Subject: Powered exoskeleton for carrying experiments

Hello,

Our biomechanics group studies how people walk, step up and carry things while a machine shares the work. We need a full body powered exoskeleton that we can assemble, open and re-instrument ourselves. With our partner labs we plan to build 40 a year. Parts and machining for one suit should stay below EUR 20,000.

Each hand carries 5 kg (take 50 N), 310 mm from the elbow, and the suit must lift it over the whole bend of the elbow. Peak torque should be 62 N m at hips and knees and 45 N m at the elbows. Hips and knees must reach 250 degrees a second, elbows 150. The hip should swing from 15 degrees back to 90 forward, and knees and elbows should bend to 105. We want to record the torque at every driven joint. The suit's weight and the load should go to the floor, not through the wearer.

Our chargers and benches are 36 V. Please plan for 790 W lasting, an hour of walking on a charge, and a battery change without tools. With battery, the suit should weigh less than 21 kg.

We choose subjects to fit: 434 mm from hip to knee, 280 mm from shoulder to elbow, 410 to 440 mm from knee to ankle, hips up to 360 mm wide, shoes up to 280 mm long. They bring their own cuffs and belts, on 25 and 50 mm webbing.

The suit is used in a dry laboratory. The wearer must be able to stop it by hand, even if its processor has hung, and a loaded knee must not give way suddenly when that happens or when the battery is flat.

Kind regards

# The design

**1. What the loads come to**

- Elbow: 50 N × 310 mm = 15.5 N m.
- Shoulder, upper arm 39° forward and forearm level: 50 N × (280 sin 39° + 310) = 24 N m.
- Back, both arms so: the hands are 632 mm ahead of the spine joint, and 100 N × 632 mm = 63 N m.
- One-legged stance: 27.5 kg of suit and load, centred 228 mm beside the hip, give 62 N m sideways.

**2. Six motors, and a spring and a pin at each shoulder**

The brief asks for power at hips, knees and elbows. Driven shoulders would need 24 N m lasting, so two more drives of at least elbow size: a third more motors, screws and drivers. The price aim speaks against that. A 400 N gas spring on a 28 mm crank gives up to 11 N m, and a 5 mm pin locks the shoulder at 0 or 39°. At other angles the wearer shares the payload's moment. The limbs' remaining axes are free or have friction only.

**3. A ball screw along the limb, not a gearbox on the joint**

A 22 mm gearhead can't carry the joint: 62 N m at a 9 mm tooth radius is 6.9 kN. A large flat gear drive could, but costs more and stands out beside the leg. So a 22 mm motor turns an 8 × 2 ball screw, which pushes a crank.

- **Hip and knee:** 59 mN m × 4.5 × 0.9 on a 2 mm lead at 0.9 gives 680 N lasting. The driver's limit gives 2,000 N; the screw is rated at 2.2 kN. A 38 mm crank needs 2 × 38 × sin 60° = 66 mm of stroke for 120°, and its mean lever is 31 mm: 21 N m lasting, 62 peak.
- **Speed:** 29,000 rpm / 4.5 × 2 mm = 215 mm/s. At the longest lever, 38 mm, that is 324°/s.
- **Elbow:** 35 mN m × 14 × 0.82 gives 1,135 N. The lever is 17 mm straight and 14 mm folded: 19 and 16 N m.
- **Elbow bearings:** two 6900s share 2 kN, 1 kN each, against a static rating of about 1.3 kN. With the arm raised sideways, the payload's 15.5 N m across bearings 23 mm apart add up to 0.7 kN, so the firmware must hold back the peak there.

The cost of a crank is that over 120° its lever halves at both ends. To give 62 N m there, it would have to be 62 mm long with 107 mm of stroke, and the knee end of the thigh has a radius of 38 mm.

**4. Two plates with everything between them**

A tubular thigh would put the drives outside it. Two 4 mm plates, 26 mm apart, take the 25.4 mm actuators, the 16 mm hubs, the drivers and most cables. Each hub's axle runs in two ball bearings: 6202 at the hip, 6001 at the knee, 6900 in the arm. A dowel between the plates runs in an arc slot of the hub and makes both hard stops.

**5. Getting hip torque into the pelvis**

The hip turns, then spreads, then flexes. At mid-travel the drive gives 2,000 N × 38 mm = 76 N m, which bends the 12 mm spreading screw with 76,000 / 170 = 450 MPa; it is a 12.9 shoulder screw. The stance's 62 N m rests on an 8 mm dowel at 18 mm radius, with 3.4 kN, but only once the hip has sunk 10° inward. Two bent 12 mm steel rods a side, 22 mm apart, lead to the crossbar; a single round rod could turn in its socket. A 6 mm lumbar plate passes the drive torque on to the belt.

**6. A back that moves but carries**

A rigid back would stop the wearer from leaning and twisting. A spherical bearing allows 15° each way. Two springs, stretched 13 mm at 8.5 N/mm and 29 mm behind it, give 6.4 N m for the empty arms, whose moment has yet to be worked out. Springs for 63 N m would need about 1.1 kN each and would fight every movement. Instead an M8 tie rod, 35 mm behind the ball, takes the payload: 63 / 0.035 = 1.8 kN. Its knurled nut sets the lean at which it acts.

**7. Shin length, and feet that reach the floor**

The shin is a 22 × 10 mm bar with five settings, 10 mm apart. Two 6 mm shoulder screws, 40 mm apart, take the knee's 76 N m with 1.9 kN each. The foot plates lie under the shoe, so weight goes to the floor. The ankle dampers must run from 40 to 187 mm, which no single-stage strut can do; they telescope in three stages with O-ring friction.

**8. Power, and a soft stop**

The 36 V, 6 Ah pack holds 216 Wh: 1.4 hours at an estimated 150 W. Six identical drivers sit in the same links as their motors, so only one power and CAN cable runs to each. These run down the spine and along the hip rods, or over the outriggers, in P-clips with slack at the joints. Strain gauges on the actuators read the force, which the joint encoders' angle turns into torque.

One contact of the stop button opens the main switch and the other drops a relay, without the processor. Holding brakes would add six bought parts and freeze a leg in mid-step. The relay lays the knee and elbow motors on 0.33 ohm instead, so that they sink slowly; the hips swing free for a step. That drops the payload's 42 N m on the wearer at once. Even the knees' brake would let a hip sink at 42 / 21 × 60 = 120°/s, and would hinder that step, so payloads may only be carried under an overhead safety line that catches the wearer. The box's brake switch frees knees and elbows even under load, so it needs a guard.

**9. Making 40 a year**

No part justifies a mould or a die.

- **Hubs, hip and shoulder brackets, spine:** milled 7075 or 6061.
- **Thigh and arm plates:** laser-cut 6061, the seats of both bearing housings bored in one set-up.
- **Back, lumbar, pelvis and chest plates, ankle brackets:** laser-cut and bent 5052, 3 to 6 mm.
- **Axles, housings, actuator tubes:** turned, seats and journals in one chucking.
- **Hip rods:** 42CrMo4, bent and drilled soft, then hardened.
- **Box, lid, covers:** printed PA12. The laboratory is dry, so the box is vented.
- **Bought:** motors, screws, bearings, gas springs, toe hinges, battery, switches.

**10. Assembly and service**

1. Press bushes, bearings and axles; glue in the magnets.
2. Bolt crossbar, lower spine, pelvis and lumbar plates together.
3. Build the upper back; pin it to the lower spine; fit tie rod and springs. Then clamp and cross-pin the hip rods.
4. Clamp each screw's bearings with its coupling, then close the actuator.
5. Lay hubs and actuators in the inner plate; close with the outer one.
6. Add shins, feet and forearms; hang each limb on its shoulder screw.
7. Plug in, zero the encoders and test the stop.

A link's outer plate comes off with its screws. Four thumb screws free the battery lid.

**11. Check against the brief**

- **Price:** not costed; quotes for one suit must be added up. One actuator layout, undriven shoulders, identical drivers and tool-free processes serve it.
- **5 kg at the elbow:** to be tested, as the margin is narrow: 16.4 N m lasting when folded, against 15.5 and about 0.3 for the forearm.
- **Peak torque:** missed at the ends of travel. Hips and knees give 62 N m on the mean lever but 38 at the ends; elbows fall to 29. To ask the buyer: must the peaks hold there too?
- **Speed:** met at 36 V, 324 and 167°/s at the slowest point; the elbow falls below 150 once the pack drops under about 32 V, where the controller must ask for a fresh one.
- **Range:** met; hip −17 to 103°, knee and elbow 0 to 120°.
- **Torque record:** to be tested; the gauges must be calibrated first.
- **Load to the floor:** missed in part; the shoulder carries the payload alone only when pinned, and on one leg the payload's 100 N × 416 mm = 42 N m exceed the hip's lasting torque and, at the rear end of its travel, also its peak of 38. Larger hip motors don't fit between the plates, so the buyer must say whether this will do. Sideways, the wearer holds the stance's 62 N m until the hip meets its inward stop; a spring or a nearer stop must take it.
- **36 V, 790 W:** to be tested for heat; the 22 A are within the 30 A fuse, but the pack's 40 A are a peak, so its supplier must confirm 22 A lasting. A charge then lasts 216 / 790 h = 16 minutes. **One hour:** to be tested.
- **Battery change without tools:** met.
- **Mass:** estimated at 17.5 kg, to be weighed.
- **Fit:** met but for the forearm; about 390 mm between the cables inside the hips, 376 with both hips turned in, 405 to 445 mm shin, 286 mm for the shoe, slots for both webbings. The forearm has only screw holes for a cuff and needs 25 mm slots.
- **Stop and soft collapse:** to be tested; a knee should sink at about 60°/s under 21 N m on the mean lever, but up to (31 / 19)² = 2.7 times as fast at the ends; the brake's resistance must be worked out for that.

Trade-offs I accept, except where a change is named:

- The hip turns in by only 5°, and walking uses 10 to 15. The hip block must allow more; how much 360 mm hips leave room for has to be worked out.
- The ankle axis lies about 55 mm ahead of the wearer's, and the dampers give only about 1 N m. At 20° the shin cuff slides by 55 × sin 20° = 19 mm, so the axis must move back.
- With the arm raised 70 to 80° sideways, the elbow actuator's tail meets the shoulder bracket just before the rear stop, which must come earlier.
- The hip hub has 2 mm walls beside its screw. They take the stance's 3.4 kN, so the neck must be thicker; how much has to be worked out.
- The elbow motor's 140 W is high for its size; the supplier must confirm it.
- Firmware must end a 15 A stall after 2 s. If it hangs, a timer in each driver must do so, and the joint must sink slowly, not let go.
- The hip rods' pin holes are not ground after hardening, and two screws of the battery plate stand only 1 mm from the pack. These two must be countersunk, so that they can't chafe it.
- Without a wearer, the suit falls over. It needs a stand that holds its hooks while it is put on and off.

Not yet in the model that follows:

- **These hold up release:** hip neck, hip and shoulder stops, ankle axis, forearm slots, brake guard and resistance, safety line, stall timer, elbow peak limit, battery screws, stand, costing, the suppliers' word on the elbow motor and the pack, the buyer's two answers.
- **These can follow:** the low-battery call, the sum of the empty arms' moment.

design.py (build123d, millimetres) builds the pieces and their assembly, and ends with product, the parts list, where each made piece names the folder of its shop programs. Its other words: bodies: what moves as one, the first standing still; joins: how the copies of a body hold; joints: a tree, each at 0 in the pose drawn; flexible: thin and springy; stops: copies that meet at the end of a range; loops: pins that close a linkage; couples: gears, screws, belts and cables; springs: their two ends; cables: drawn only; order: each copy with the way it comes from, and how far; show: about six seconds of the product at work; yearly: how many are made in a year; spec: the ratings, loads, sizes and flows of such a product; drives: what moves each axis; tools: tool points with their payload; balances: it walks, flies, swims or balances. Part 1 of 5:

FILE: design.py
"""Full body powered exoskeleton: an open aluminium frame with ball screw actuators at hips, knees and elbows."""
from math import cos, degrees, dist, radians, sin, tan

from build123d import *


RIGHT, LEFT = -1, 1
SIDES = (RIGHT, LEFT)

# ---------------------------------------------------------------- axes and pose
THIGH, SHIN, ANKLE_DROP, ROLL_HEIGHT = 434, 425, 97, 23
UPPER_ARM, FOREARM = 280, 310
HIP_X, HIP_Y, HIP_REACH = 228, 67.5, 83  # the vertical hip axis, and how far the thigh hangs ahead of it
BAR_ABOVE_HIP = 30
BALL_Y, BALL_Z = 200, 197  # spine ball, from the crossbar's height
SWIVEL_X, SWIVEL_Y, POST_TOP = 196, -4.5, 246  # shoulder swivel, from the spine ball
SHOULDER_REACH, SHOULDER_DROP = 141, 43
RANGE = {"hip rotation": (-5, 30), "hip abduction": (-10, 30), "hip flexion": (-17, 103), "knee": (0, 120),
         "ankle pitch": (-20, 30), "ankle roll": (-10, 10), "toe": (0, 40),
         "shoulder swivel": (-45, 45), "shoulder abduction": (0, 80), "shoulder flexion": (-30, 120), "elbow": (0, 120)}
SPINE_RANGE = 15
POSE = {RIGHT: {"hip rotation": -3, "hip abduction": 2, "hip flexion": 17, "knee": 13, "ankle pitch": 4, "ankle roll": 2, "toe": 0,
                "shoulder swivel": 18, "shoulder abduction": 16, "shoulder flexion": 39, "elbow": 39},
        LEFT: {"hip rotation": 5, "hip abduction": 4, "hip flexion": 2, "knee": 46, "ankle pitch": 20, "ankle roll": 3, "toe": 29,
               "shoulder swivel": 32, "shoulder abduction": 15, "shoulder flexion": 39, "elbow": 48}}

# ---------------------------------------------------------------- threads, sheet and fits
PITCH = {2: 0.4, 2.5: 0.45, 3: 0.5, 4: 0.7, 5: 0.8, 6: 1, 8: 1.25, 10: 1.5}
CLEAR = {2: 2.4, 3: 3.4, 4: 4.5, 5: 5.5, 6: 6.6}
THIN, THICK, HOOK_T = 3, 4, 6  # the sheets of 5052
BEND_RADIUS = {THIN: 4, THICK: 5, HOOK_T: 8}
LEAD = 0.4  # lead-in of bores and shaft ends
EDGE_BREAK = 0.3  # link plates and shin struts are too long to tumble: their cut edges are broken so far on both faces
DOWEL, DOWEL_PRESS = 6, 0.02  # hardened stop pins and crank pins, ISO 8734 m6, and how much smaller their holes are reamed
DOWEL_HOLE = DOWEL - DOWEL_PRESS
# Wrapped bushes that run on m6 dowels (rod eyes, hip blocks, ankle links) are sized last: once pressed in, they are burnished to 0.04 over the dowel's nominal size
PIVOT, BUSH_OD, BUSH_FLANGE = 10, 12, 1  # bracket pivots: ISO 7379 shoulder screws in flanged bushes 10 x 12 x 9
PIVOT_THREAD, END_PLAY = 15, 0.2
SHOULDER_NECK = {6: 2, 10: 2.8, 12: 2.8}  # the undercut between shoulder and thread
SPRING_WASHER = 1  # fitted height of the curved washer that takes up an abduction hinge's end play
CLINCH_HOLE = 6.4  # for self-clinching nuts M5
SLIP, RING_PRESS = 0.02, 0.03  # how much larger the seats of ball bearings and of the links' stop pins are, and how much smaller those of spherical bearings
RELIEF, WIDE_RELIEF = 1.5, 2  # behind turned threads of pitch 0.75 and 1

# ---------------------------------------------------------------- pelvis and back
BAR_L, BAR_T, BAR_H, BAR_Y = 212, 18, 40, 148
ROD_D, ROD_PITCH, ROD_BEND_R, ROD_BEND = 12, 22, 60, 60
BAR_SOCKET, BAR_SLIT, SLIT = 40, 26, 1.5
BAR_CLAMP_X, BAR_CLIP_X = 94, 60
ROD_PIN, ROD_PIN_AT = 4, 7  # a spring pin passes through both rods, so far from each end
PELVIS_SCREWS = [(x, z) for x in (-48, 48) for z in (-9, 5)]
SPINE_SCREWS = [(0, -9), (0, 9)]
PELVIS_KNEE, PELVIS_SLANT, PELVIS_STEP = 21, 20, 15
LUMBAR_Y, LUMBAR_FOOT, LUMBAR_KNEE, LUMBAR_LEAN = 150, 65, 91, 15
LUMBAR_T, LUMBAR_SLOT = HOOK_T, 4.5  # its wings pass the hip drives' peak torque to the wearer's belt, about 400 N each
LUMBAR_SCREWS = [(x, 76) for x in (-48, -26, 26, 48)]
LUMBAR_NOTCHES, LUMBAR_NOTCH_TOP = (-10, 10), 76.5
DOME_SCREWS = [(x, t) for x in (-10, 10) for t in (72, 116)]
SPINE_W, FORK_GAP, FORK_FLOOR, FORK_TOP, FORK_BACK = 30, 22.4, 18.6, 14, 220
EYE_R, UPPER_T = 17, 14
BALL_BORE, BALL_OD, BALL_W, BALL_RING = 12, 26, 15, 9  # spherical plain bearing GEH 12, ISO 12240-1
BALL_SEAT = BALL_OD - RING_PRESS
ANCHOR_X, ANCHOR_UP, ANCHOR_DOWN, ANCHOR_L, ANCHOR_EYE, ANCHOR_D = 28, 36, 70, 16, 8, 8  # spring anchors
YOKE_H, YOKE_T, YOKE_SCREWS, YOKE_SCREW_Y = 22, 6, (-9, 9), 14  # each yoke's screws stand on the side away from the ball
TIE_D, TIE_L, TIE_THREAD, TIE_LUG, TIE_LUG_W, TIE_LUG_T, TIE_NUT_D, TIE_NUT_H, TIE_TRAVEL = 8, 140, 28, 28, 26, 8.5, 24, 8, 8.4
TIE_BALL_OD, TIE_BALL, TIE_BALL_W, TIE_RING = 16, 13, 8, 5  # spherical plain bearing GE 8, ISO 12240-1
TIE_SEAT = TIE_BALL_OD - RING_PRESS
# Two springs of 8.5 N/mm, stretched by 13: their 6.4 N m hold the upper back and the empty arms upright, with 13 N m/rad against sideways lean
SPRING_D, SPRING_WIRE, SPRING_COILS, SPRING_FREE = 18, 2.8, 21, 77
SPRING_L = ANCHOR_UP + ANCHOR_DOWN - 2 * ANCHOR_EYE
BACK_SCREWS = [(x, z) for x in (-9, 9) for z in (75, 90, 105, 120)] + [(-38, 172), (38, 172), (-10, 186), (10, 186)]
OUTRIGGER_T = 6
OUTRIGGER_SCREWS = [(58, 182), (58, 154), (76, 168)]
POST_T, POST_SCREWS = 23, [(179, 238), (179, 211), (207, 236)]
SHELF_X, SHELF_Z, SHELF_W, SHELF_D, SHELF_SCREW_X, SHELF_SCREW_Z = 125, 240, 80, 25, 20, 220
SHELF_NUTS = [(s * SHELF_SCREW_X, SHELF_SCREW_Z - SHELF_Z + THICK) for s in SIDES]
HOOK_X, HOOK_W, HOOK_SPLAY, HOOK_SCREWS = 98, 25, 5, (-5.5, 5.5)
HOOK_FOOT, HOOK_RUNS = 28, [(59, 27), (-30, 72), (-29, 64), (-18, 38)]  # each bend, and the straight after it
PAD_T, PAD_L = 4, 58
OUTRIGGER_CLIP, OUTRIGGER_CLIP_TURN = (124, 196), 45
CHEST_Y, CHEST_Z, CHEST_W, CHEST_H = -208, 65, 214, 110
CHEST_FLAP, CHEST_BEND, CORD_D = 22, -20, 2
STOP_AT, STOP_D, STOP_SCREWS = (78, 30), 16, [(x, y) for x in (-15, 15) for y in (-13, 13)]  # the chest plate's hole and four screws
STOP_COVER, STOP_LEAD_Z = (38, 34, 20), 12
CHEST_PAD_W, CHEST_PAD_T, CHEST_PAD_INSET = 176, STOP_COVER[2] + 5, 6  # closed-cell foam, which stands proud of the stop button's cover
HOOK_TIES = [(2, 14), (4, 4)]  # after how many bends, and how far along that straight, the stop button's cable is tied

# ---------------------------------------------------------------- electronics
BOX_Z, BOX_W, BOX_H, BOX_WALL, BOX_FEET = 162, 166, 80, 2.5, 10
BOX_SCREWS = [(x, y) for x in (-27, 27) for y in (-15, 15)]
BATTERY, BATTERY_X, BATTERY_PAD = (130, 70, 54), 7.7, (110, 50, 3)  # the pack lies next to the lid, with its plug in the bay beside it
CONTROLLER, CONTROLLER_Y = (144, 54), 7.5
BOARD_POSTS = [(s * x, y) for s in SIDES for x, y in ((68.5, -23), (54, 23))]
TRAY_SCREWS = [(x, y) for x in (-76.5, 76.5) for y in (-22, 22)]
BAY = (-72.3, -58, -11)  # a notch in the battery plate, from x to x and from y to its edge, for the pack's plug, the fuse and the leads
LID_SCREWS = [(x, y) for x in (-77.5, 77.5) for y in (-34.5, 34.5)]
BOX_FLOOR = BOX_FEET + BOX_WALL
BOARD_Z, TRAY_Z, TRAY_T, BOARD_LIFT, PCB = BOX_FLOOR + 5, BOX_FLOOR + 30, 2, 2, 1.6  # the battery plate clears the relay, and the brake resistors by 16
BOX_DEPTH = TRAY_Z + TRAY_T + BATTERY[2] + BATTERY_PAD[2] - 1
POWER_AT, JACK_AT = (-11, TRAY_Z + 29.5), (6, TRAY_Z + 29.5)  # in the bay's end wall
BRAKE_AT, BRAKE_BEHIND, BRAKE_WIRE = (0, BOX_FLOOR + 18.5), 26, 2.6  # the switch in the other end wall frees knees and elbows, to walk on without power
BRAKE_HOLES, BRAKE_HOLE_D = [(30.5, 23.5), (30.5, 18.3)], 2.15  # take its two wires
LIMB_CABLE, STOP_CABLE, SENSOR_CABLE, GAUGE_CABLE = 5, 4, 2.2, 1.6
PLUG_H, PLUG_OUT = 5.2, 8  # AMASS XT30 and MR30: their height, and how far a plug stands out of its socket
EXIT, EXIT_Z, STOP_EXIT_D = (13, 8), BOARD_Z + PCB + PLUG_H / 2, 6  # the windows pass a limb cable's plugs
LIMB_SOCKETS = {f"{side} {joint}": s * x for s, side in ((-1, "left"), (1, "right")) for joint, x in (("knee", 7.5), ("hip", 29), ("elbow", 50.5))}  # along the controller's lower edge
CONTROLLER_SOCKETS = {"battery": (-67, 18.4), "stop": (-45, 20), "power": (-61.7, -11.5), "charger": (-68.6, -11.5)}
DRIVER, DRIVER_HOLES, THERMAL_PAD, THERMAL_PAD_Y = (78, 40), (-35, 35), (62, 24), 6
DRIVER_SOCKETS = {"supply": -28, "can": -17, "motor": -5, "hall": 11.6, "load": 24.4, "encoder": 33.5}  # along its +y edge
COVER_WALL, COVER_PLAY, COVER_FLOOR, COVER_ROOF, COVER_H = 1.2, 0.3, 0.8, 8.2, 9.2  # each driver is varnished, and lies in a sleeve that is open only toward its plugs
COVER_NOTCHES, COVER_NOTCH_Y = {"supply": 14, "motor": 16}, 10.5  # the two power sockets stand in notches of its roof
PROOF_HOLE, PROOF_HOLE_D = (-17, 10.6), 1.55  # takes the lead of the load that proves each driver
GAUGE, SLEEVE_GAUGE_Z, SHIN_GAUGE, FOREARM_GAUGE = (12, 8, 0.8), 28, 215, 215  # strain gauge bridges under their covering
ENCODER_D, ENCODER_T, ENCODER_HOLES = 19, 1, [(0, -7), (0, 7)]

# ---------------------------------------------------------------- hip and shoulder brackets
KNUCKLE_R, KNUCKLE_H, WEB_GAP = 12, 24, 12.2
BLOCK_W, BLOCK_START, BLOCK_END, BLOCK_SOCKET, BLOCK_SLIT, BLOCK_CLAMP = 18, 16, 46, 27, 16, 38
SWIVEL_W, SWIVEL_FRONT, HIP_BOSS, BOSS_L, BOSS_R, SWIVEL_TOP = 32, 26, 38, 35, 11, 50
STOP_PIN, HIP_STOP_R, STOP_GROOVE = 8, 18, 5.5  # the dowels that bear the stance, at hip and ankle
# The abduction screws, ISO 7379, whose shoulders sit deep in the hubs' necks and carry the limb's moments
HIP_SCREW = {"d": 12, "length": 60, "thread": 10, "tapped": 18.5, "boss": HIP_BOSS, "neck": HIP_REACH - SWIVEL_FRONT - BUSH_FLANGE}
SHOULDER_SCREW = {"d": PIVOT, "length": 50, "thread": 8, "tapped": PIVOT_THREAD, "boss": BOSS_L, "neck": 42}
HIP_BUSH_OD = HIP_SCREW["d"] + 2
LINK_W, LINK_H, LINK_L, LINK_REBATE, LINK_TIP, LINK_TAPER = 20, 24, 98, 3, 13, 45
LINK_SCREWS = (74, 90)
SWIVEL_STOP_R = 20.5
POST_SEAT = 40 - LINK_H - 2 * BUSH_FLANGE - END_PLAY
BRACKET_STOP = (11.1, 9.3)  # one dowel beside the hub's neck ends abduction at 0 and at 80 degrees

# ---------------------------------------------------------------- plate links and their pivots
GAP, PLATE, HUB_T, HUB_PLAY, STOP_L = 26, 4, 16, 0.5, 25
FLANGE_T, HOUSING_FLOOR = 4.5, 2.5
HIP = {"name": "Hip", "bore": 15, "od": 35, "width": 11, "recess": 31, "boss": 39, "length": 17.5, "flange": 72, "screws": 28, "stop": 26, "pin": 8, "seat": 18}  # bearing 6202
LEG = {**HIP, "name": "Leg", "bore": 12, "od": 28, "width": 8, "recess": 24, "boss": 32, "length": 14.5, "seat": 15}  # the knee's, bearing 6001
ARM = {**LEG, "name": "Arm", "bore": 10, "od": 22, "width": 6, "recess": 20, "boss": 26, "flange": 52, "screws": 21, "stop": 19.5, "pin": 6, "seat": 12}  # bearing 6900
MAGNET_D, MAGNET_H, MAGNET_UNDER, WIRE_UNDER, WIRE_SLEEVE = 6, 2.5, 6.5, 4.4, 3.2  # under: from a housing's outer face
HIP_R, KNEE_R, ARM_R = 44, 38, 28
SPACER_D, SPACER_THREAD, TAIL_THREAD = 8, 7.5, 9
THIGH_SPACERS = [(62, -50), (165, -54), (262, -49), (392, -37), (392, -2)]
ARM_SPACERS = [(72, -26), (148, 24), (222, 1)]
ARM_HOLES = [(164, v) for v in (8, 30)]
THIGH_DRIVER, ARM_DRIVER = (347, -27), (76, 0)
THIGH_CLIP, ARM_CLIP, CLIP_REACH, CLIP_LIFT = (264, 1), (58, 35), 10, 3  # the limb cables' clamps
THIGH_STRAPS = [((190, -52), (238, -49.5)), ((196, 28), (241, 10.5))]  # slots for the wearer's cuffs, 50 wide
ARM_STRAPS = [((172, v), (196, v)) for v in (-1, 34)]  # and 25 wide
INSERT_T = 2
INSERT_SCREWS = [(59, -30), (74, 35), (150, 34), (150, -43), (312, -38)]
INSERT_PORT = (76, 0)
KNEE_WIRE, ELBOW_WIRE = (393, -20), (243, 0)
KNEE_SLOT, ELBOW_SLOT, WIRE_SLOT, EDGING = 12, 14, 6, 0.5  # the slots that pass the sensors' leads
STEM_W, STEM_L, CHANNEL_START, CHANNEL_WEB = 28, 180, 82, 3
TAB_SCREWS, STRUT_SCREWS, STRUT_BOLT = (50, 74), (130, 170), 6  # fitted shoulder screws hold the strut
STRUT_SLOT_L, STRUT_SLOT_W = 7, STRUT_BOLT + SLIP  # the lower screw sets the strut's length; the upper one stands in a slot of the hub, and keeps it in line
STRUT_W, STRUT_T, STRUT_TOP, STRUT_PITCH = 22, 10, 103, 10
FOREARM_T, FOREARM_SCREWS, FOREARM_PITCH = 6, (56, 78), 11
CHEEK_ROOT, CHEEK_END, CHEEK_GAP = 37, 85, FOREARM_T + 0.2  # the elbow hub holds the forearm between two cheeks

# ---------------------------------------------------------------- actuators
# pivot and anchor stand in the link; angle is the crank's in its hub, fork the way that the hub's slot opens, and hollow the depth of the push rod's bore for the screw
HIP_DRIVE = {"name": "Hip", "size": "Leg", "joint": "hip flexion", "pivot": 0, "anchor": (293, -12), "crank": 38, "angle": -132, "sense": 1, "fork": -72, "eye": 7.5, "motor": 92, "stroke": 67, "hollow": 76}
KNEE_DRIVE = {**HIP_DRIVE, "name": "Knee", "joint": "knee", "pivot": THIGH, "anchor": (52, 37), "angle": 27}
KNEE_FORK_D, KNEE_FORK_AT = 80, (27, 49.2)  # this fork's floor is an arc, which spares the stem
ELBOW_DRIVE = {"name": "Elbow", "size": "Arm", "joint": "elbow", "pivot": UPPER_ARM, "anchor": (62, 62), "crank": 31, "angle": 135.5, "sense": -1, "fork": 196, "eye": 7.5, "motor": 60, "stroke": 55, "hollow": 62.5}
# A gas spring of 400 N gives up to 11 N m, which carries the arm and the wearer's own; its oil lets an arm that slips its cuff rise no faster than 0.08 m/s at the eye
ARM_LIFT = {"pivot": 0, "anchor": ARM_SPACERS[-1], "crank": 28, "angle": 10, "sense": 1, "fork": -46, "eye": 5.6}
GAS_ROD, GAS_TUBE, GAS_TUBE_L = 6, 15, 90
EYE_SLEEVE = 9.8  # two of these centre its eye on the spacer
# A detent pin through housings and hub locks the shoulder against that spring: hanging, to put the suit on and off, or at 39 degrees, where it also bears a payload's moment
LOCK_R, LOCK_AT, LOCK_ANGLES, LOCK_PARK = 18.5, 6, (0, 39), (28, -21.5)  # out of use it sticks in a hole of the plates
LOCK_D, LOCK_GRIP, LOCK_TIP, LOCK_HOLE, LOCK_PLATE_HOLE, LOCK_EYE_Z, LOCK_RING = 5, 30, 6, 5.2, 6.5, 7.3, 22
LOCK_FREE = LOCK_GRIP + LOCK_TIP - PLATE - FLANGE_T  # drawn so far, it has left the hub
SHOULDER_STOP, ELBOW_STOP = -90, 170  # where the stop pins stand round their pivots
TUBE_D, TUBE_THREAD, TUBE_PITCH, SLEEVE_THREAD, MOTOR_D, MOTOR_Z = 25.4, 23, 0.75, 6.5, 22, 15
MOTOR_SCREW_R, MOTOR_SHAFT, MOTOR_FLANGE_L, COLLAR, COUPLING_THREAD = 8, 4, 16, (5, 10), 5.7
MOTOR_COUNTERBORE = 4.4  # for cap screws M2, DIN 974-1
COUPLING_LOCK, COUPLING_LOCK_Z, COUPLING_FLATS, COUPLING_FLATS_Z = 2.5, 13.5, 8, 5.5
COLLAR_GAP = 0.5  # the barrel ends short of the flange's collar, so that the flange bears on the thrust pair alone, which may be 0.25 narrow
TAIL_PIN, TAIL_BACK, TAIL_FRONT, TAIL_BUSH_L = 8, 9.5, 7, 12
SLEEVE_BORE, LEAD_HOLE, LEAD_Z, LEAD_BUSH_L = TUBE_THREAD - TUBE_PITCH, 7, 11.5, 3
MOTOR_LEADS = {"motor": (-1.2, 3.8), "hall": (2, SENSOR_CABLE)}  # where each lies across the sleeve's hole, and its diameter
THRUST_BORE, THRUST_OD, THRUST_W = 6, 19, 12
THRUST_RECESS_D, THRUST_RECESS = 14, 0.5  # in the motor flange's face, which so bears on the outer ring only
SCREW_D, SCREW_LEAD, NUT_D, NUT_L, NOSE_D, NOSE_L = 8, 2, 15, 14, 13, 5
BARREL_D, BARREL_BORE, GLAND_THREAD, GLAND_IN, GLAND_OUT = 20, 16, 17, 6, 3
PUSH_D, CUP_L, EYE_T, EYE_L, FORK_SLOT = 12, 9, 6, 17, 6.4
ROD_COLLAR_D, ROD_COLLAR_L, ROD_COLLAR_GAP = 18, 10, 1  # on the knee's rod: it meets the gland before the ball nut meets its bearing

# ---------------------------------------------------------------- ankle and foot
ANKLE_T, ANKLE_W, ANKLE_STOP_R, ANKLE_NOSE, THRUST_T = 12, 25, 20, 10, 1.5  # the link is ANKLE_T thick at its waist, and ANKLE_W over its fork
ANKLE_GAP, STRUT_END = STRUT_T + 2 * THRUST_T + END_PLAY, 28
FOOT_IN = 62
BRACKET_SCREWS, BRACKET_RUN, BRACKET_SLANT = (44, 72), 102, 70
TOE_TIP, TOE_W, DAMPER_Y = -158, 96, 138
DAMPER_TOP_Y, DAMPER_UP, DAMPER_LOW, DAMPER_X, DAMPER_OFFSET = 146, 32, 24, 16, 14.5
# Pitch and roll bring the cross bolts from 40 to 187 apart, so each damper telescopes in three closed stages, from 39 to 189, and nothing comes out of its top
DAMPER_STAGES = {"Damper body": (16, 14), "Damper outer tube": (12, 10), "Damper inner tube": (8, 5.5), "Damper rod": (4, 0)}  # outside and bore
DAMPER_STROKE, DAMPER_PISTON, DAMPER_BUSH, DAMPER_END, DAMPER_VENT = 50, 4, 6, 1, 1.5
DAMPER_L = DAMPER_END + DAMPER_PISTON + DAMPER_STROKE + DAMPER_BUSH
DAMPER_TOP, DAMPER_W, DAMPER_EYE, DAMPER_FLOOR, DAMPER_COLLAR = 23.5, 20, 6, 5, 1.5  # the body's closed end stands so far above its bolt, lower than the bracket's edge
DAMPER_ROD_L = DAMPER_L - 3 * DAMPER_END + DAMPER_FLOOR + 2.5
O_RING, O_GROOVE, O_DEPTH = 1, 1.4, 0.75  # an O-ring on each piston gives the drag
POST_R, POST_FOOT, POST_FOOT_H = 9.5, 28, 6
DAMPER_BALL_OD = 14  # spherical plain bearing GE 6, ISO 12240-1
DAMPER_SEAT = DAMPER_BALL_OD - RING_PRESS
SOLE_TOP = 7
FOOT_FORK, FOOT_BLOCK_L, FOOT_BLOCK_W, FOOT_BLOCK_SCREWS = 26.4, 45, 22, (-18, 18)
FOOT_FLOOR = ROLL_HEIGHT - ANKLE_NOSE - 0.03
TOE_Y, HINGE_R, HINGE_L, LEAF_W, LEAF_T = -26, 3, 80, 18, 2
HINGE_Z, HINGE_GAP = SOLE_TOP - HINGE_R, HINGE_R + 0.3  # the leaves lie under the plates, within the soles, and the knuckle is flush with the standing face
HINGE_SCREWS, HINGE_SCREW_Y = (-30, 0, 30), 11
DAMPER_POST_SCREWS = (-9, 9)
HEEL_STRAP_X, HEEL_STRAP = 36, (66, 90)  # slots for a strap over the instep

# Planes: SIDE has x down a limb, y backward and z to the wearer's left; FRONT looks forward, REAR backward.
SIDE = Plane((0, 0, 0), x_dir=(0, 0, -1), z_dir=(1, 0, 0))
FRONT = Plane.XZ
REAR = Plane((0, 0, 0), x_dir=(-1, 0, 0), z_dir=(0, 1, 0))
UNDER = Plane((0, 0, 0), x_dir=(1, 0, 0), z_dir=(0, 0, -1))
LOW = (Align.CENTER, Align.CENTER, Align.MIN)


# ================================================================ sketch and feature helpers
def polar(r, angle):
    return r * cos(radians(angle)), r * sin(radians(angle))


def outline(*corners):
    """A closed outline through corners (x, y) or (x, y, radius)."""
    with BuildSketch() as sketch:
        Polygon(*[c[:2] for c in corners], align=None)
        for x, y, radius in (c for c in corners if len(c) == 3):
            fillet(sketch.vertices().sort_by_distance((x, y, 0))[0], radius)
    return sketch.sketch


def symmetric(*half):
    """An outline from the corners of its +x half."""
    return outline(*half, *[(-c[0], *c[1:]) for c in reversed(half)])


def slot(a, b, width):
    with BuildSketch() as sketch:
        SlotCenterPoint(((a[0] + b[0]) / 2, (a[1] + b[1]) / 2), b, width)
    return sketch.sketch


def arc_slot(radius, start, end, width):
    with BuildSketch() as sketch:
        SlotArc(Edge.make_three_point_arc(*(polar(radius, a) for a in (start, (start + end) / 2, end))), width)
    return sketch.sketch


def stop_slot(radius, start, end, pin):
    """Clears a stop pin by 0.2 on each side, and meets it at these two angles."""
    spare = degrees(0.17 / radius)
    return arc_slot(radius, start + spare, end - spare, pin + 0.4)


def louvres(field, angle, pitch, width, shortest=8):
    """Parallel slots that fill the convex field, whose corners run anticlockwise."""
    along, across, slots = Vector(polar(1, angle)), Vector(polar(1, angle + 90)), []
    for k in range(-20, 21):
        start, low, high = across * k * pitch, -1000, 1000
        for a, b in zip(field, field[1:] + field[:1]):
            inward = Vector(a[1] - b[1], b[0] - a[0])
            rate, room = inward.dot(along), inward.dot(start - Vector(a))
            low, high = (max(low, -room / rate), high) if rate > 0 else (low, min(high, -room / rate))
        if high - low > shortest:
            slots.append(slot(tuple(start + along * low)[:2], tuple(start + along * high)[:2], width))
    return slots


def near(sketch, *points):
    return [sketch.vertices().sort_by_distance((*p, 0))[0] for p in points]


def half_section(*points):
    """The half section (radius, z) of a round piece, ready to revolve about z."""
    return Face(Wire.make_polygon([(r, 0, z) for r, z in points]))


class Bore(BasePartObject):
    """A round hole into the workplane; lead and far chamfer its two mouths, point leaves the drill's cone."""

    def __init__(self, d, depth, lead=0, far=0, point=False):
        r = d / 2
        mouth = [(r + lead, 0), (r, -lead)] if lead else [(r, 0)]
        end = [(r, far - depth), (r + far, -depth)] if far else [(r, -depth)]
        super().__init__(Solid.revolve(half_section((0, 0), *mouth, *end, (0, -depth - 0.6 * r * point)), 360, Axis.Z), mode=Mode.SUBTRACT)


class Tapped(BasePartObject):
    """A blind tapped hole, drilled three pitches deeper than its thread."""

    def __init__(self, d, depth):
        core, floor = round(d - PITCH[d] + 0.01, 1) / 2, depth + 3 * PITCH[d]
        shape = half_section((0, 0), (d / 2, 0), (d / 2, -depth), (core, -depth), (core, -floor), (0, -floor - 0.6 * core))
        super().__init__(Solid.revolve(shape, 360, Axis.Z), mode=Mode.SUBTRACT)


def on(plane, *points):
    return Locations(*[plane.location * Pos(*p) for p in points])


def flap_plane(plane, a, b, angle, t):
    """The edge a to b of a panel as a plane, the bend's axis, and the plane of the flap beyond the bend."""
    edge = Plane(plane.from_local_coords(a), x_dir=plane.from_local_coords(b) - plane.from_local_coords(a), z_dir=plane.z_dir)
    height = t + BEND_RADIUS[t] if angle > 0 else -BEND_RADIUS[t]
    axis = Axis(edge.from_local_coords((0, 0, height)), edge.x_dir if angle > 0 else -edge.x_dir)
    return edge, axis, Plane(edge.location * Pos(0, 0, height) * Rot(angle, 0, 0) * Pos(0, 0, -height))


def folded(panel, t, plane=Plane.XY):
    """The solids of a bent sheet. A panel is (sketch, flaps); a flap is (a, b, angle, panel), lies to the left of the edge a to b and is drawn from a."""
    sketch, flaps = panel
    solids = [Solid.extrude(plane * sketch.face(), plane.z_dir * t)]
    for a, b, angle, flap in flaps:
        edge, axis, beyond = flap_plane(plane, a, b, angle, t)
        cut_edge = Face(Wire.make_polygon([edge.from_local_coords(p) for p in ((0, 0, 0), (dist(a, b), 0, 0), (dist(a, b), 0, t), (0, 0, t))]))
        solids += [Solid.revolve(cut_edge, abs(angle), axis), *folded(flap, t, beyond)]
    return solids


def tab(width, length, taper=0, shear=0, strap=0, inset=6, slit=4):
    """A flap with round corners, and a slot for a strap near its end."""
    with BuildSketch() as sketch:
        add(outline((0, 0), (width, 0), (width - taper + shear, length, 3), (taper + shear, length, 3)))
        if strap:
            with Locations((width / 2 + shear * (1 - inset / length), length - inset)):
                SlotOverall(strap, slit, mode=Mode.SUBTRACT)
    return sketch.sketch, []


def both_sides(a, b, angle, width_to_panel):
    """A flap on the edge a to b of the +x side, and its mirror image."""
    width = dist(a, b)
    return [(a, b, angle, width_to_panel(width, 1)), ((-b[0], b[1]), (-a[0], a[1]), angle, width_to_panel(width, -1))]


def jog(step, angle, t):
    """The slanted straight of a Z bend that steps aside by step, and how far the whole Z advances."""
    bends = 2 * BEND_RADIUS[t] + t
    straight = (step - bends * (1 - cos(radians(angle)))) / sin(radians(angle))
    return straight, bends * sin(radians(angle)) + straight * cos(radians(angle))


# ================================================================ pelvis
BAR_PIN_X, BLOCK_PIN_X = BAR_L / 2 - BAR_SOCKET + ROD_PIN_AT, BLOCK_END - BLOCK_SOCKET + ROD_PIN_AT


def make_crossbar():
    with BuildPart() as bar:
        with BuildSketch(FRONT):
            RectangleRounded(BAR_L, BAR_H, 1)
        extrude(amount=BAR_T / 2, both=True)
        for s in SIDES:
            with on(Plane((s * BAR_L / 2, 0, 0), x_dir=(0, 0, 1), z_dir=(s, 0, 0)), (-ROD_PITCH / 2, 0), (ROD_PITCH / 2, 0)):
                Bore(ROD_D, BAR_SOCKET + 1, LEAD, point=True)
            with Locations((s * BAR_L / 2, 0, 0)):
                Box(2 * BAR_SLIT, SLIT, BAR_H, mode=Mode.SUBTRACT)
            with Locations((s * BAR_PIN_X, 0, BAR_H / 2)):
                Bore(ROD_PIN, BAR_H)
        rear = REAR.offset(BAR_T / 2)
        with on(rear, (-BAR_CLAMP_X, 0), (BAR_CLAMP_X, 0)):
            Bore(5, BAR_T)
            Bore(CLEAR[5], BAR_T / 2)
        with on(rear, *PELVIS_SCREWS):
            Bore(5, BAR_T)
        with on(rear, *SPINE_SCREWS):
            Bore(6, BAR_T)
        with on(rear, (-BAR_CLIP_X, 0), (BAR_CLIP_X, 0)):
            Bore(4, BAR_T)
    return bar.part


ROD_TIP = Vector(HIP_X, HIP_Y - BAR_Y) - Vector(polar(BLOCK_END - BLOCK_SOCKET, -ROD_BEND))
ROD_SECOND = (-ROD_TIP.Y - ROD_BEND_R * (1 - cos(radians(ROD_BEND)))) / sin(radians(ROD_BEND))
ROD_FIRST = ROD_TIP.X - ROD_SECOND * cos(radians(ROD_BEND)) - ROD_BEND_R * sin(radians(ROD_BEND)) - (BAR_L / 2 - BAR_SOCKET)


def make_hip_rod():
    with BuildPart() as rod:
        with BuildLine():
            first = Line((0, 0), (ROD_FIRST, 0))
            bend = JernArc(first @ 1, first % 1, ROD_BEND_R, -ROD_BEND)
            second = PolarLine(bend @ 1, ROD_SECOND, -ROD_BEND)
        with BuildSketch(Plane.YZ):
            Circle(ROD_D / 2)
        sweep()
        with on(Plane.XY.offset(ROD_D / 2), (ROD_PIN_AT, 0), second @ (1 - ROD_PIN_AT / ROD_SECOND)):
            Bore(ROD_PIN, ROD_D)
    return rod.part


def flat_pelvis_plate():
    slant, rise = jog(PELVIS_STEP, PELVIS_SLANT, THICK)
    top = LUMBAR_KNEE - PELVIS_KNEE - rise
    upper = outline((0, 0), (124, 0), (124, top, 3), (0, top, 3)), []
    middle = outline((0, 0), (116, 0), (120, slant), (-4, slant)), [((-4, slant), (120, slant), PELVIS_SLANT, upper)]
    return symmetric((58, -BAR_H / 2, 3), (58, PELVIS_KNEE)), [((-58, PELVIS_KNEE), (58, PELVIS_KNEE), -PELVIS_SLANT, middle)]


def make_pelvis_plate():
    with BuildPart() as plate:
        add(folded(flat_pelvis_plate(), THICK))
        with on(Plane.XY.offset(THICK), *PELVIS_SCREWS):
            Bore(CLEAR[5], THICK)
        with on(Plane.XY.offset(THICK - PELVIS_STEP), *LUMBAR_SCREWS):
            Bore(CLINCH_HOLE, THICK)
    return plate.part


LUMBAR_BEND = (-63, LUMBAR_KNEE), (63, LUMBAR_KNEE), -LUMBAR_LEAN
LUMBAR_PLANE = Plane(Pos(0, LUMBAR_Y, 0) * FRONT.location * flap_plane(Plane.XY, *LUMBAR_BEND, LUMBAR_T)[2].location * Pos(63, 0))


def flat_lumbar_plate():
    with BuildSketch() as leaning:
        with Locations((63, 0)):
            add(symmetric((63, 0), (84, 44), (84, 88), (30, 108, 20), (17, 131, 14)))
            vents = louvres([(22, 18), (53, 18), (67, 47), (67, 74), (32, 84), (22, 84)], 60, 11, LUMBAR_SLOT)
            add(vents + [mirror(v, Plane.YZ, mode=Mode.PRIVATE) for v in vents], mode=Mode.SUBTRACT)
        with Locations(*[(63 + x, t) for x, t in DOME_SCREWS]):
            Circle(CLEAR[4] / 2, mode=Mode.SUBTRACT)
    wing = tab(44, 50, taper=2, strap=27, inset=9, slit=LUMBAR_SLOT)
    wings = [((147, 88), (147, 44), 28, wing), ((-21, 44), (-21, 88), 28, wing)]
    with BuildSketch() as foot:
        add(symmetric((62, LUMBAR_FOOT, 3), (63, LUMBAR_KNEE)))
        add([slot((x, LUMBAR_FOOT), (x, LUMBAR_NOTCH_TOP), LUMBAR_SLOT) for x in LUMBAR_NOTCHES], mode=Mode.SUBTRACT)
        with Locations(*LUMBAR_SCREWS):
            Circle(CLEAR[5] / 2, mode=Mode.SUBTRACT)
    return foot.sketch, [(*LUMBAR_BEND, (leaning.sketch, wings))]


def make_lumbar_plate():
    with BuildPart() as plate:
        add(folded(flat_lumbar_plate(), LUMBAR_T))
    return plate.part


def make_lower_spine():
    foot, top, floor = BAR_Y + BAR_T / 2, BALL_Z + FORK_TOP, BALL_Z - FORK_FLOOR
    lean, start, back = tan(radians(LUMBAR_LEAN)), LUMBAR_PLANE.origin, BALL_Y + UPPER_T / 2
    with BuildPart() as spine:
        with BuildSketch(Plane.YZ):
            add(outline((foot, -BAR_H / 2), (foot + 15, -BAR_H / 2, 3), (foot + 15, 72, 30), (back, 100, 10), (back, 158, 10), (FORK_BACK, 172, 10), (FORK_BACK, top, 3),
                        (BALL_Y + FORK_GAP / 2, top), (BALL_Y + FORK_GAP / 2, floor, 4.2), (BALL_Y - FORK_GAP / 2, floor, 4.2), (BALL_Y - FORK_GAP / 2, top),
                        (start.Y + (top - start.Z) * lean, top), (foot, start.Z + (foot - start.Y) / lean)))
            add(slot((173, 108), (182, 142), 17), mode=Mode.SUBTRACT)
        extrude(amount=SPINE_W / 2, both=True)
        with on(REAR.offset(FORK_BACK), (0, BALL_Z)):
            Bore(BALL_BORE - DOWEL_PRESS, 50, LEAD)
        with on(REAR.offset(foot + 15), *SPINE_SCREWS):
            Bore(CLEAR[6], 15)
        with on(REAR.offset(back), *[(x, BALL_Z - ANCHOR_DOWN - YOKE_SCREW_Y) for x in YOKE_SCREWS]):
            Tapped(5, 11.5)
        with on(LUMBAR_PLANE, *DOME_SCREWS[::2]):
            Tapped(4, 7.5)
        with on(LUMBAR_PLANE, *DOME_SCREWS[1::2]):
            Bore(4, 12)
    return spine.part


# ================================================================ upper back
def make_upper_spine():
    heel = (FORK_FLOOR - EYE_R * cos(radians(SPINE_RANGE))) / sin(radians(SPINE_RANGE))  # the flats beyond it end the sideways lean
    with BuildPart() as spine:
        with BuildSketch():
            add(symmetric((heel, -EYE_R), (EYE_R, -EYE_R + (EYE_R - heel) * tan(radians(SPINE_RANGE)), 1), (EYE_R, 14, 6), (15, 22, 10), (15, 122, 10), (84, 146, 5), (84, 192, 5)))
            with Locations((0, 158)):
                Circle(16, mode=Mode.SUBTRACT)
        extrude(amount=UPPER_T)
        with Locations((0, 0, UPPER_T)):
            Bore(BALL_SEAT, (UPPER_T + BALL_RING) / 2, LEAD)
            Bore(BALL_OD - 2, UPPER_T)
        top = Plane.XY.offset(UPPER_T)
        with on(top, *BACK_SCREWS, *[(x, BOX_Z + y) for x, y in BOX_SCREWS]):
            Bore(4, UPPER_T)
        with on(top, *[(x, ANCHOR_UP + YOKE_SCREW_Y) for x in YOKE_SCREWS]):
            Bore(5, UPPER_T)
        with on(top, *[(s * x, z) for s in SIDES for x, z in OUTRIGGER_SCREWS]):
            Bore(6, UPPER_T)
    return spine.part


def make_sleeve(bore, d, length):
    with BuildPart() as sleeve:
        revolve(half_section((bore / 2, 0), (d / 2, 0), (d / 2, length), (bore / 2, length)), Axis.Z)
    return sleeve.part


def make_spine_spacer():
    return make_sleeve(BALL_BORE + 0.1, 15, (FORK_GAP - BALL_W) / 2 - 0.1)


def make_spine_spring():
    return make_sleeve(SPRING_D - 2 * SPRING_WIRE, SPRING_D, SPRING_L)


def make_spring_yoke():
    """Takes both springs' anchors, and in its lug a bearing of the tie rod, which pulls it toward -y."""
    w, lug, mouth = ANCHOR_X + YOKE_H / 2 - 2, TIE_LUG_W / 2, Plane((0, TIE_RING / 2, 0), x_dir=(-1, 0, 0), z_dir=(0, 1, 0))
    with BuildPart() as yoke:
        with BuildSketch():
            add(symmetric((w, -YOKE_H / 2, 9), (w, YOKE_H / 2 - 2, 9), (SPINE_W / 2, YOKE_SCREW_Y + 7, 6)))
        extrude(amount=YOKE_T)
        with BuildSketch(mouth):
            add(symmetric((lug + 7, 0), (lug + 7, YOKE_T), (lug, YOKE_T, 6.5), (lug, TIE_LUG + lug, lug - 1)))
        extrude(amount=-TIE_LUG_T)
        with on(mouth, (0, TIE_LUG)):
            Bore(TIE_SEAT, TIE_RING, LEAD)
            Bore(TIE_BALL_OD - 2, TIE_LUG_T)
        top = Plane.XY.offset(YOKE_T)
        with on(top, *[(s * ANCHOR_X, 0) for s in SIDES]):
            Bore(ANCHOR_D, YOKE_T)
        with on(top, *[(x, YOKE_SCREW_Y) for x in YOKE_SCREWS]):
            Bore(CLEAR[5], YOKE_T)
    return yoke.part


def flat_back_plate():
    with BuildSketch() as face:
        add(symmetric((47, 55, 2), (50, 100), (88, 135), (88, 195)))
        add([slot((s * 31, 72), (s * 35, 108), 8) for s in SIDES], mode=Mode.SUBTRACT)
        with Locations(*BACK_SCREWS):
            Circle(CLEAR[4] / 2, mode=Mode.SUBTRACT)
    return face.sketch, [((-86, 195), (86, 195), -40, tab(172, 16, taper=2)),
                         *both_sides((88, 193), (88, 137), -30, lambda w, s: tab(w, 22, taper=2)),
                         *both_sides((86.1, 133.25), (61.4, 110.5), -35, lambda w, s: tab(w, 15, taper=2)),
                         *both_sides((49.6, 94), (47.2, 58), 30, lambda w, s: tab(w, 44, shear=10 * s, strap=27, inset=7))]


def make_back_plate():
    with BuildPart() as plate:
        add(folded(flat_back_plate(), THIN))
    return plate.part


def flat_outrigger():
    with BuildSketch() as plate:
        add(outline((45, 242, 10), (45, 135, 10), (66, 104, 8), (100, 110, 20), (214, 228), (214, POST_TOP), (172, POST_TOP), (160, 242)))
        add([slot((124, 176), (152, 205), 7), slot((126, 156), (165, 196), 7)], mode=Mode.SUBTRACT)
        add([slot((x - 2, z), (x + 2, z), CLEAR[6]) for x, z in OUTRIGGER_SCREWS], mode=Mode.SUBTRACT)
        with Locations(*POST_SCREWS, *[(SHELF_X + s * SHELF_SCREW_X, SHELF_SCREW_Z) for s in SIDES]):
            Circle(CLEAR[5] / 2, mode=Mode.SUBTRACT)
    return plate.sketch, []


def make_outrigger():
    with BuildPart() as plate:
        extrude(flat_outrigger()[0], OUTRIGGER_T)
        with on(Plane.XY.offset(OUTRIGGER_T), OUTRIGGER_CLIP):
            Bore(4, OUTRIGGER_T)
    return plate.part


def make_shoulder_post():
    with BuildPart() as post:
        with BuildSketch():
            with Locations((-SWIVEL_X, -POST_TOP)):
                add(outline((172, POST_TOP, 1), (172, 203, 4), (196, 203, 4), (214, 224, 4), (214, POST_TOP, 1)))
        extrude(amount=POST_T / 2, both=True)
        with on(Plane.XY.offset(POST_T / 2), *[(x - SWIVEL_X, z - POST_TOP) for x, z in POST_SCREWS]):
            Bore(5, POST_T)
        with Locations(REAR):
            Bore(PIVOT, POST_SEAT, LEAD)
            Tapped(8, POST_SEAT + PIVOT_THREAD)
    return post.part


def hook_holes(s):
    """Where the hook's screws stand on the shelf of the bracket on side s."""
    return [(s * (HOOK_X - SHELF_X + y * sin(radians(HOOK_SPLAY))), -y * cos(radians(HOOK_SPLAY))) for y in HOOK_SCREWS]


def flat_hook_bracket():
    w, d = SHELF_W / 2, SHELF_D / 2
    return symmetric((w, -d), (w, d)), [((w, -d), (-w, -d), -100, tab(SHELF_W, 30, taper=13)), ((-w, d), (w, d), -90, tab(SHELF_W, 22))]


def make_hook_bracket():
    corner = BEND_RADIUS[THICK] + THICK
    with BuildPart() as bracket:
        add(folded(flat_hook_bracket(), THICK))
        with on(Plane.XY.offset(THICK), *hook_holes(LEFT), *hook_holes(RIGHT)):
            Bore(CLINCH_HOLE, THICK)
        with on(REAR.offset(SHELF_D / 2 + corner), *SHELF_NUTS):
            Bore(CLINCH_HOLE, THICK)
    return bracket.part


def flat_hook():
    panel = tab(HOOK_W, HOOK_RUNS[-1][1], taper=3)
    for (angle, _), (_, run) in zip(HOOK_RUNS[:0:-1], HOOK_RUNS[-2::-1]):
        panel = outline((0, 0), (HOOK_W, 0), (HOOK_W, run), (0, run)), [((0, run), (HOOK_W, run), angle, panel)]
    end = HOOK_FOOT - 12
    return symmetric((HOOK_W / 2, -12, 3), (HOOK_W / 2, end)), [((-HOOK_W / 2, end), (HOOK_W / 2, end), HOOK_RUNS[0][0], panel)]


def hook_plane(bends):
    """The plane of the hook's straight after so many bends."""
    plane, panel = Plane.XY, flat_hook()
    for _ in range(bends):
        a, b, angle, panel = panel[1][0]
        plane = flap_plane(plane, a, b, angle, HOOK_T)[2]
    return plane.location * Pos(HOOK_W / 2, 0)


def make_hook():
    with BuildPart() as hook:
        add(folded(flat_hook(), HOOK_T))
        with on(Plane.XY.offset(HOOK_T), *[(0, y) for y in HOOK_SCREWS]):
            Bore(CLEAR[5], HOOK_T)
        with Locations(hook_plane(4) * Pos(0, HOOK_RUNS[-1][1] - 8, HOOK_T)):
            Bore(CLEAR[5], HOOK_T)  # for the chest plate's cord
    return hook.part


def flat_hook_pad():
    return symmetric((HOOK_W / 2 - 1, 0, 4), (HOOK_W / 2 - 1, PAD_L, 4)), []


def make_hook_pad():
    with BuildPart() as pad:
        extrude(flat_hook_pad()[0], PAD_T)
    return pad.part


def flat_chest_plate():
    w, h = CHEST_W / 2, CHEST_H / 2
    with BuildSketch() as face:
        add(symmetric((45, -h), (w, 22 - h), (w, h)))
        with Locations(STOP_AT):
            Circle(STOP_D / 2 + 0.1, mode=Mode.SUBTRACT)
            with Locations(*STOP_SCREWS):
                Circle(CLEAR[3] / 2, mode=Mode.SUBTRACT)
        with Locations((-94, -20), (94, -20)):
            Circle(2.5, mode=Mode.SUBTRACT)
    return face.sketch, [*both_sides((48, h), (w, h), CHEST_BEND, lambda width, s: tab(width, CHEST_FLAP, strap=51)),
                         *both_sides((w, 22 - h), (45, -h), -35, lambda width, s: tab(width, 16, taper=3, strap=51))]


def make_chest_plate():
    with BuildPart() as plate:
        add(folded(flat_chest_plate(), THIN))
    return plate.part


def flat_chest_pad():
    w, h, x, y = CHEST_PAD_W / 2, CHEST_H / 2 - CHEST_PAD_INSET, STOP_AT[0] - STOP_COVER[0] / 2 - 2, STOP_AT[1] - STOP_COVER[1] / 2 - 2
    return outline((-44, -h, 20), (44, -h, 20), (w, 16 - h, 6), (w, y, 4), (x, y, 4), (x, h, 6), (-w, h, 6), (-w, 16 - h, 6)), []


def make_chest_pad():
    with BuildPart() as pad:
        extrude(flat_chest_pad()[0], CHEST_PAD_T)
    return pad.part


# ================================================================ electronics
def vent_slots(count, length=22):
    with BuildSketch() as vents:
        with GridLocations(6, 0, count, 1):
            SlotOverall(length, 2, rotation=90)
    return vents.sketch

def make_box():
    inner_w, inner_h = BOX_W - 2 * BOX_WALL, BOX_H - 2 * BOX_WALL
    board_posts = [(x, y + CONTROLLER_Y) for x, y in BOARD_POSTS]
    with BuildPart() as box:
        with BuildSketch(Plane.XY.offset(BOX_FEET)):
            RectangleRounded(BOX_W, BOX_H, 6)
        extrude(amount=BOX_DEPTH - BOX_FEET)
        with BuildSketch(Plane.XY.offset(BOX_FLOOR)):
            RectangleRounded(inner_w, inner_h, 6 - BOX_WALL)
        extrude(amount=BOX_DEPTH, mode=Mode.SUBTRACT)
        with BuildSketch(Plane.XY.offset(BOX_FLOOR)):  # posts under the battery plate
            with Locations(*[(x * 1.01, y) for x, y in TRAY_SCREWS]):
                Rectangle(9, 8)
        extrude(amount=TRAY_Z - BOX_FLOOR)
        with BuildSketch(Plane.XY.offset(BOX_FLOOR)):  # ribs that locate the battery
            with GridLocations(80, BATTERY[1] + 3.6, 2, 2):
                Rectangle(2, 3)
        extrude(amount=BOX_DEPTH - BOX_FLOOR - 8)
        with Locations(*[(x, y, BOX_FLOOR) for x, y in LID_SCREWS]):
            Cylinder(4.5, BOX_DEPTH - BOX_FLOOR, align=LOW)
        with Locations(*[(x, y, BOX_FLOOR) for x, y in board_posts]):
            Cylinder(3.7, BOARD_Z - BOX_FLOOR, align=LOW)
        with Locations(*BOX_SCREWS):
            Cylinder(6.5, BOX_FEET, align=LOW)
        with on(Plane.XY.offset(BOX_FLOOR), *BOX_SCREWS):
            Bore(CLEAR[4], BOX_FLOOR)
            Bore(8.5, BOX_FLOOR - 4)
        for z, points in ((BOARD_Z, board_posts), (TRAY_Z, TRAY_SCREWS), (BOX_DEPTH, LID_SCREWS)):
            with on(Plane.XY.offset(z), *points):
                Bore(4, 6)
        with BuildSketch(FRONT.offset(BOX_H / 2)):  # the limb cables leave downward, and the air comes in
            with Locations(*[(x, EXIT_Z) for x in LIMB_SOCKETS.values()]):
                SlotOverall(*EXIT)
            with Locations((0, (TRAY_Z + BOX_DEPTH) / 2)):
                add(vent_slots(10))
        extrude(amount=-BOX_WALL, mode=Mode.SUBTRACT)
        with BuildSketch(REAR.offset(BOX_H / 2)):  # the brake resistors' warm air leaves upward, and doesn't pass the battery
            with Locations((-15, TRAY_Z - 10)):
                add(vent_slots(6, 14))
        extrude(amount=-BOX_WALL, mode=Mode.SUBTRACT)
        with on(REAR.offset(BOX_H / 2), (-CONTROLLER_SOCKETS["stop"][0], EXIT_Z)):
            Bore(STOP_EXIT_D, BOX_WALL)
        with BuildSketch(Plane.YZ.offset(-BOX_W / 2)):
            for at, d in ((POWER_AT, 12.2), (JACK_AT, 8.2)):
                with Locations(at):
                    Circle(d / 2)
        extrude(amount=BOX_WALL, mode=Mode.SUBTRACT)
        with on(Plane.YZ.offset(BOX_W / 2), BRAKE_AT):
            Bore(16.2, BOX_WALL)
    return box.part


def make_lid():
    with BuildPart() as lid:
        with BuildSketch():
            RectangleRounded(BOX_W, BOX_H, 6)
        extrude(amount=BOX_WALL)
        chamfer(lid.edges().group_by(Axis.Z)[-1], 0.8)
        with BuildSketch():  # lips that stiffen it, and locate it in the box
            with GridLocations(0, BOX_H - 2 * BOX_WALL - 2.4, 1, 2):
                Rectangle(BOX_W - 24, 1.8)
            with GridLocations(BOX_W - 2 * BOX_WALL - 2.4, 0, 2, 1):
                Rectangle(1.8, BOX_H - 24)
        extrude(amount=-6)
        with Locations((BATTERY_X - BATTERY[0] / 2 - 1.8, 0, -10)):
            Box(3, 40, 10, align=LOW)  # keeps the battery out of the bay
        with BuildSketch():
            with Locations(*LID_SCREWS):
                Circle(CLEAR[3] / 2)
            with Locations((15 - BOX_W / 2, 0)):
                add(vent_slots(3))
        extrude(amount=BOX_WALL, mode=Mode.SUBTRACT)
    return lid.part


def make_stop_cover():
    """Keeps the stop button's terminals off the wearer's chest; its rim lies on z = 0."""
    w, h, depth = STOP_COVER
    with BuildPart() as cover:
        with BuildSketch():
            RectangleRounded(w, h, 4)
        extrude(amount=-depth)
        fillet(cover.edges().group_by(Axis.Z)[0], 2)
        with BuildSketch():
            Rectangle(w - 2 * BOX_WALL, h - 2 * BOX_WALL)
            with Locations(*STOP_SCREWS):
                Circle(4, mode=Mode.SUBTRACT)
        extrude(amount=BOX_WALL - depth, mode=Mode.SUBTRACT)
        with Locations(*STOP_SCREWS):
            Bore(4, 6)
        with on(REAR.offset(h / 2), (0, -STOP_LEAD_Z)):
            Bore(STOP_EXIT_D, BOX_WALL)
    return cover.part


def board_outline(size, holes, d):
    with BuildSketch() as sketch:
        RectangleRounded(*size, 3)
        with Locations(*holes):
            Circle(d / 2, mode=Mode.SUBTRACT)
    return sketch.sketch


def flat_battery_plate():
    w, h = BOX_W / 2 - BOX_WALL - 0.3, BATTERY[1] / 2
    with BuildSketch() as plate:
        add(symmetric((w - 9, -h, 1), (w - 9, 7 - h, 2), (w, 7 - h, 1), (w, h - 7, 1), (w - 9, h - 7, 2), (w - 9, h, 1)))
        add(outline((BAY[0], BAY[2], 2), (BAY[1], BAY[2], 2), (BAY[1], h), (BAY[0], h)), mode=Mode.SUBTRACT)
        with Locations(*TRAY_SCREWS):
            Circle(CLEAR[3] / 2, mode=Mode.SUBTRACT)
    return plate.sketch, []


def make_battery_plate():
    with BuildPart() as plate:
        extrude(flat_battery_plate()[0], TRAY_T)
    return plate.part


def make_controller_board():
    with BuildPart() as board:
        extrude(board_outline(CONTROLLER, BOARD_POSTS, 3.2), PCB)
        with on(Plane.XY.offset(PCB), *BRAKE_HOLES):
            Bore(BRAKE_HOLE_D, PCB)
    return board.part


def make_driver_board():
    with BuildPart() as board:
        extrude(board_outline(DRIVER, [(x, 0) for x in DRIVER_HOLES], 3.2), PCB)
        with on(Plane.XY.offset(PCB), PROOF_HOLE):
            Bore(PROOF_HOLE_D, PCB)
    return board.part


def make_driver_cover():
    """Lies on the link's plate at z = 0; the board slides in from +y, over two bosses."""
    w, h, holes = DRIVER[0] / 2 + COVER_PLAY, DRIVER[1] / 2, [(x, 0) for x in DRIVER_HOLES]
    with BuildPart() as cover:
        with BuildSketch():
            add(symmetric((w + COVER_WALL, -h - COVER_PLAY - COVER_WALL, 3 + COVER_WALL), (w + COVER_WALL, h)))
        extrude(amount=COVER_H)
        with BuildSketch(Plane.XY.offset(COVER_FLOOR)):
            add(symmetric((w, -h - COVER_PLAY, 3), (w, h)))
        extrude(amount=COVER_ROOF - COVER_FLOOR, mode=Mode.SUBTRACT)
        with Locations(*holes):
            Cylinder(3, BOARD_LIFT, align=LOW)
        with Locations((0, -THERMAL_PAD_Y)):
            Box(*[side + 2 * COVER_PLAY for side in THERMAL_PAD], COVER_FLOOR, align=LOW, mode=Mode.SUBTRACT)
        with BuildSketch(Plane.XY.offset(COVER_ROOF)):
            for name, width in COVER_NOTCHES.items():
                with Locations((DRIVER_SOCKETS[name], h)):
                    RectangleRounded(width, 2 * (h - COVER_NOTCH_Y), 1)
            with Locations(*holes):
                Circle(4.2)  # a socket spanner reaches the nuts
        extrude(amount=COVER_H - COVER_ROOF, mode=Mode.SUBTRACT)
        with on(Plane.XY.offset(BOARD_LIFT), *holes):
            Bore(CLEAR[3], BOARD_LIFT)
        u, v, _ = Vector(INSERT_SCREWS[-1]) - Vector(THIGH_DRIVER)
        with on(Plane.XY.offset(COVER_FLOOR), (u, v), (-u, v)):
            Bore(4, COVER_FLOOR)  # clears the tip of a thigh insert's screw
    return cover.part


def make_encoder_board():
    with BuildPart() as board:
        Cylinder(ENCODER_D / 2, ENCODER_T, align=LOW)
        with on(Plane.XY.offset(ENCODER_T), *ENCODER_HOLES):
            Bore(2.2, ENCODER_T)
    return board.part


# ================================================================ hip and shoulder brackets
def make_hip_block():
    """Lies along +x from the vertical hip axis; the other side takes it upside down."""
    low, high = (180 - (90 - ROD_BEND) + a for a in RANGE["hip rotation"])
    flat = lambda angle, along: tuple(Vector(polar(WEB_GAP, angle)) + Vector(polar(along, angle + 90)))[:2]
    with BuildPart() as block:
        with BuildSketch():  # the two flats meet the swivel's web
            add(outline((BLOCK_START, -BLOCK_W / 2), (BLOCK_START, BLOCK_W / 2), (BLOCK_START - 4, BLOCK_W / 2, 8), (0, KNUCKLE_R + 1, 8), flat(low, -7), flat(low, -2),
                        polar(WEB_GAP - 0.3, (low + high) / 2), flat(high, 2), flat(high, 7), (-3, -KNUCKLE_R, 6), (BLOCK_START - 4, -BLOCK_W / 2, 8)))
        extrude(amount=KNUCKLE_H / 2, both=True)
        with BuildSketch():
            add(outline((BLOCK_START, -BLOCK_W / 2), (BLOCK_END, -BLOCK_W / 2, 1), (BLOCK_END, BLOCK_W / 2, 1), (BLOCK_START, BLOCK_W / 2)))
        extrude(amount=BAR_H / 2, both=True)
        with Locations((0, 0, KNUCKLE_H / 2)):
            Bore(BUSH_OD, KNUCKLE_H, LEAD, LEAD)
        with on(Plane.YZ.offset(BLOCK_END), (0, -ROD_PITCH / 2), (0, ROD_PITCH / 2)):
            Bore(ROD_D, BLOCK_SOCKET + 1, LEAD)
        with Locations((BLOCK_END, 0, 0)):
            Box(2 * BLOCK_SLIT, SLIT, BAR_H, mode=Mode.SUBTRACT)
        with Locations((BLOCK_PIN_X, 0, BAR_H / 2)):
            Bore(ROD_PIN, BAR_H)
        with on(REAR.offset(BLOCK_W / 2), (-BLOCK_CLAMP, 0)):
            Bore(6, BLOCK_W)
            Bore(CLEAR[6], BLOCK_W / 2)
    return block.part


def make_hip_swivel(side):
    """About the vertical hip axis, with z = 0 on the abduction axis."""
    w, back, mouth = SWIVEL_W / 2, HIP_BOSS - SWIVEL_FRONT, KNUCKLE_H + 2 * BUSH_FLANGE + END_PLAY
    with BuildPart() as swivel:
        with BuildSketch(Plane.XY.offset(-BOSS_R)):
            add(symmetric((w, -SWIVEL_FRONT, 1), (w, -WEB_GAP - 4, 4), (13, 5, 4), (10, back, 1)))
        extrude(amount=BOSS_R + SWIVEL_TOP)
        with Locations((0, -WEB_GAP - 0.03, BAR_ABOVE_HIP)):
            Box(SWIVEL_W, HIP_BOSS, mouth, align=(Align.CENTER, Align.MIN, Align.CENTER), mode=Mode.SUBTRACT)
        with Locations((0, 0, SWIVEL_TOP)):
            Bore(PIVOT - DOWEL_PRESS, SWIVEL_TOP, LEAD)
        with Locations(FRONT.offset(SWIVEL_FRONT)):
            Bore(HIP_BUSH_OD, HIP_BOSS, LEAD, LEAD)
        with BuildSketch(FRONT.offset(SWIVEL_FRONT)):
            add(stop_slot(HIP_STOP_R, *[90 + a for a in RANGE["hip abduction"]], STOP_PIN))
        extrude(amount=-STOP_GROOVE, mode=Mode.SUBTRACT)
    return swivel.part if side == LEFT else mirror(swivel.part, Plane.YZ)


def make_shoulder_link():
    with BuildPart() as link:
        with BuildSketch():
            add(symmetric((LINK_W / 2, -LINK_L, 1), (LINK_W / 2, 0)))
            Circle(LINK_W / 2)
        extrude(amount=LINK_H)
        with BuildSketch(Plane.YZ):
            Polygon((-LINK_L, LINK_TIP), (-LINK_TAPER, LINK_H), (-LINK_L, LINK_H), align=None)
            Polygon((-LINK_L, 0), (BOSS_L - LINK_L, 0), (BOSS_L - LINK_L, LINK_REBATE), (-LINK_L, LINK_REBATE), align=None)
        extrude(amount=LINK_W, both=True, mode=Mode.SUBTRACT)
        with Locations((0, 0, LINK_H)):
            Bore(BUSH_OD, LINK_H, LEAD, LEAD)
        with on(Plane.XY.offset(LINK_H), (0, -SWIVEL_STOP_R)):
            Bore(DOWEL_HOLE, LINK_H, far=LEAD)
        with on(Plane.XY.offset(LINK_H), *[(0, -y) for y in LINK_SCREWS]):
            Bore(CLEAR[5], LINK_H)
            Bore(10, LINK_H - 11)
    return link.part


def make_shoulder_bracket():
    """About the abduction axis, z = 0 on its front face."""
    top = SHOULDER_DROP + BUSH_FLANGE + LINK_REBATE
    with BuildPart() as bracket:
        with BuildSketch():
            add(symmetric((9, -BOSS_R, 4), (17, 1, 4), (17, 14, 3), (LINK_W / 2, 20, 6), (LINK_W / 2, top)))
        extrude(amount=-BOSS_L)
        Bore(BUSH_OD, BOSS_L, LEAD, LEAD)
        with Locations(*[(s * BRACKET_STOP[0], BRACKET_STOP[1]) for s in SIDES]):
            Bore(DOWEL_HOLE, 12, LEAD, point=True)
        with on(REAR.offset(top), *[(0, y - LINK_L) for y in LINK_SCREWS]):
            Tapped(5, 10)
    return bracket.part
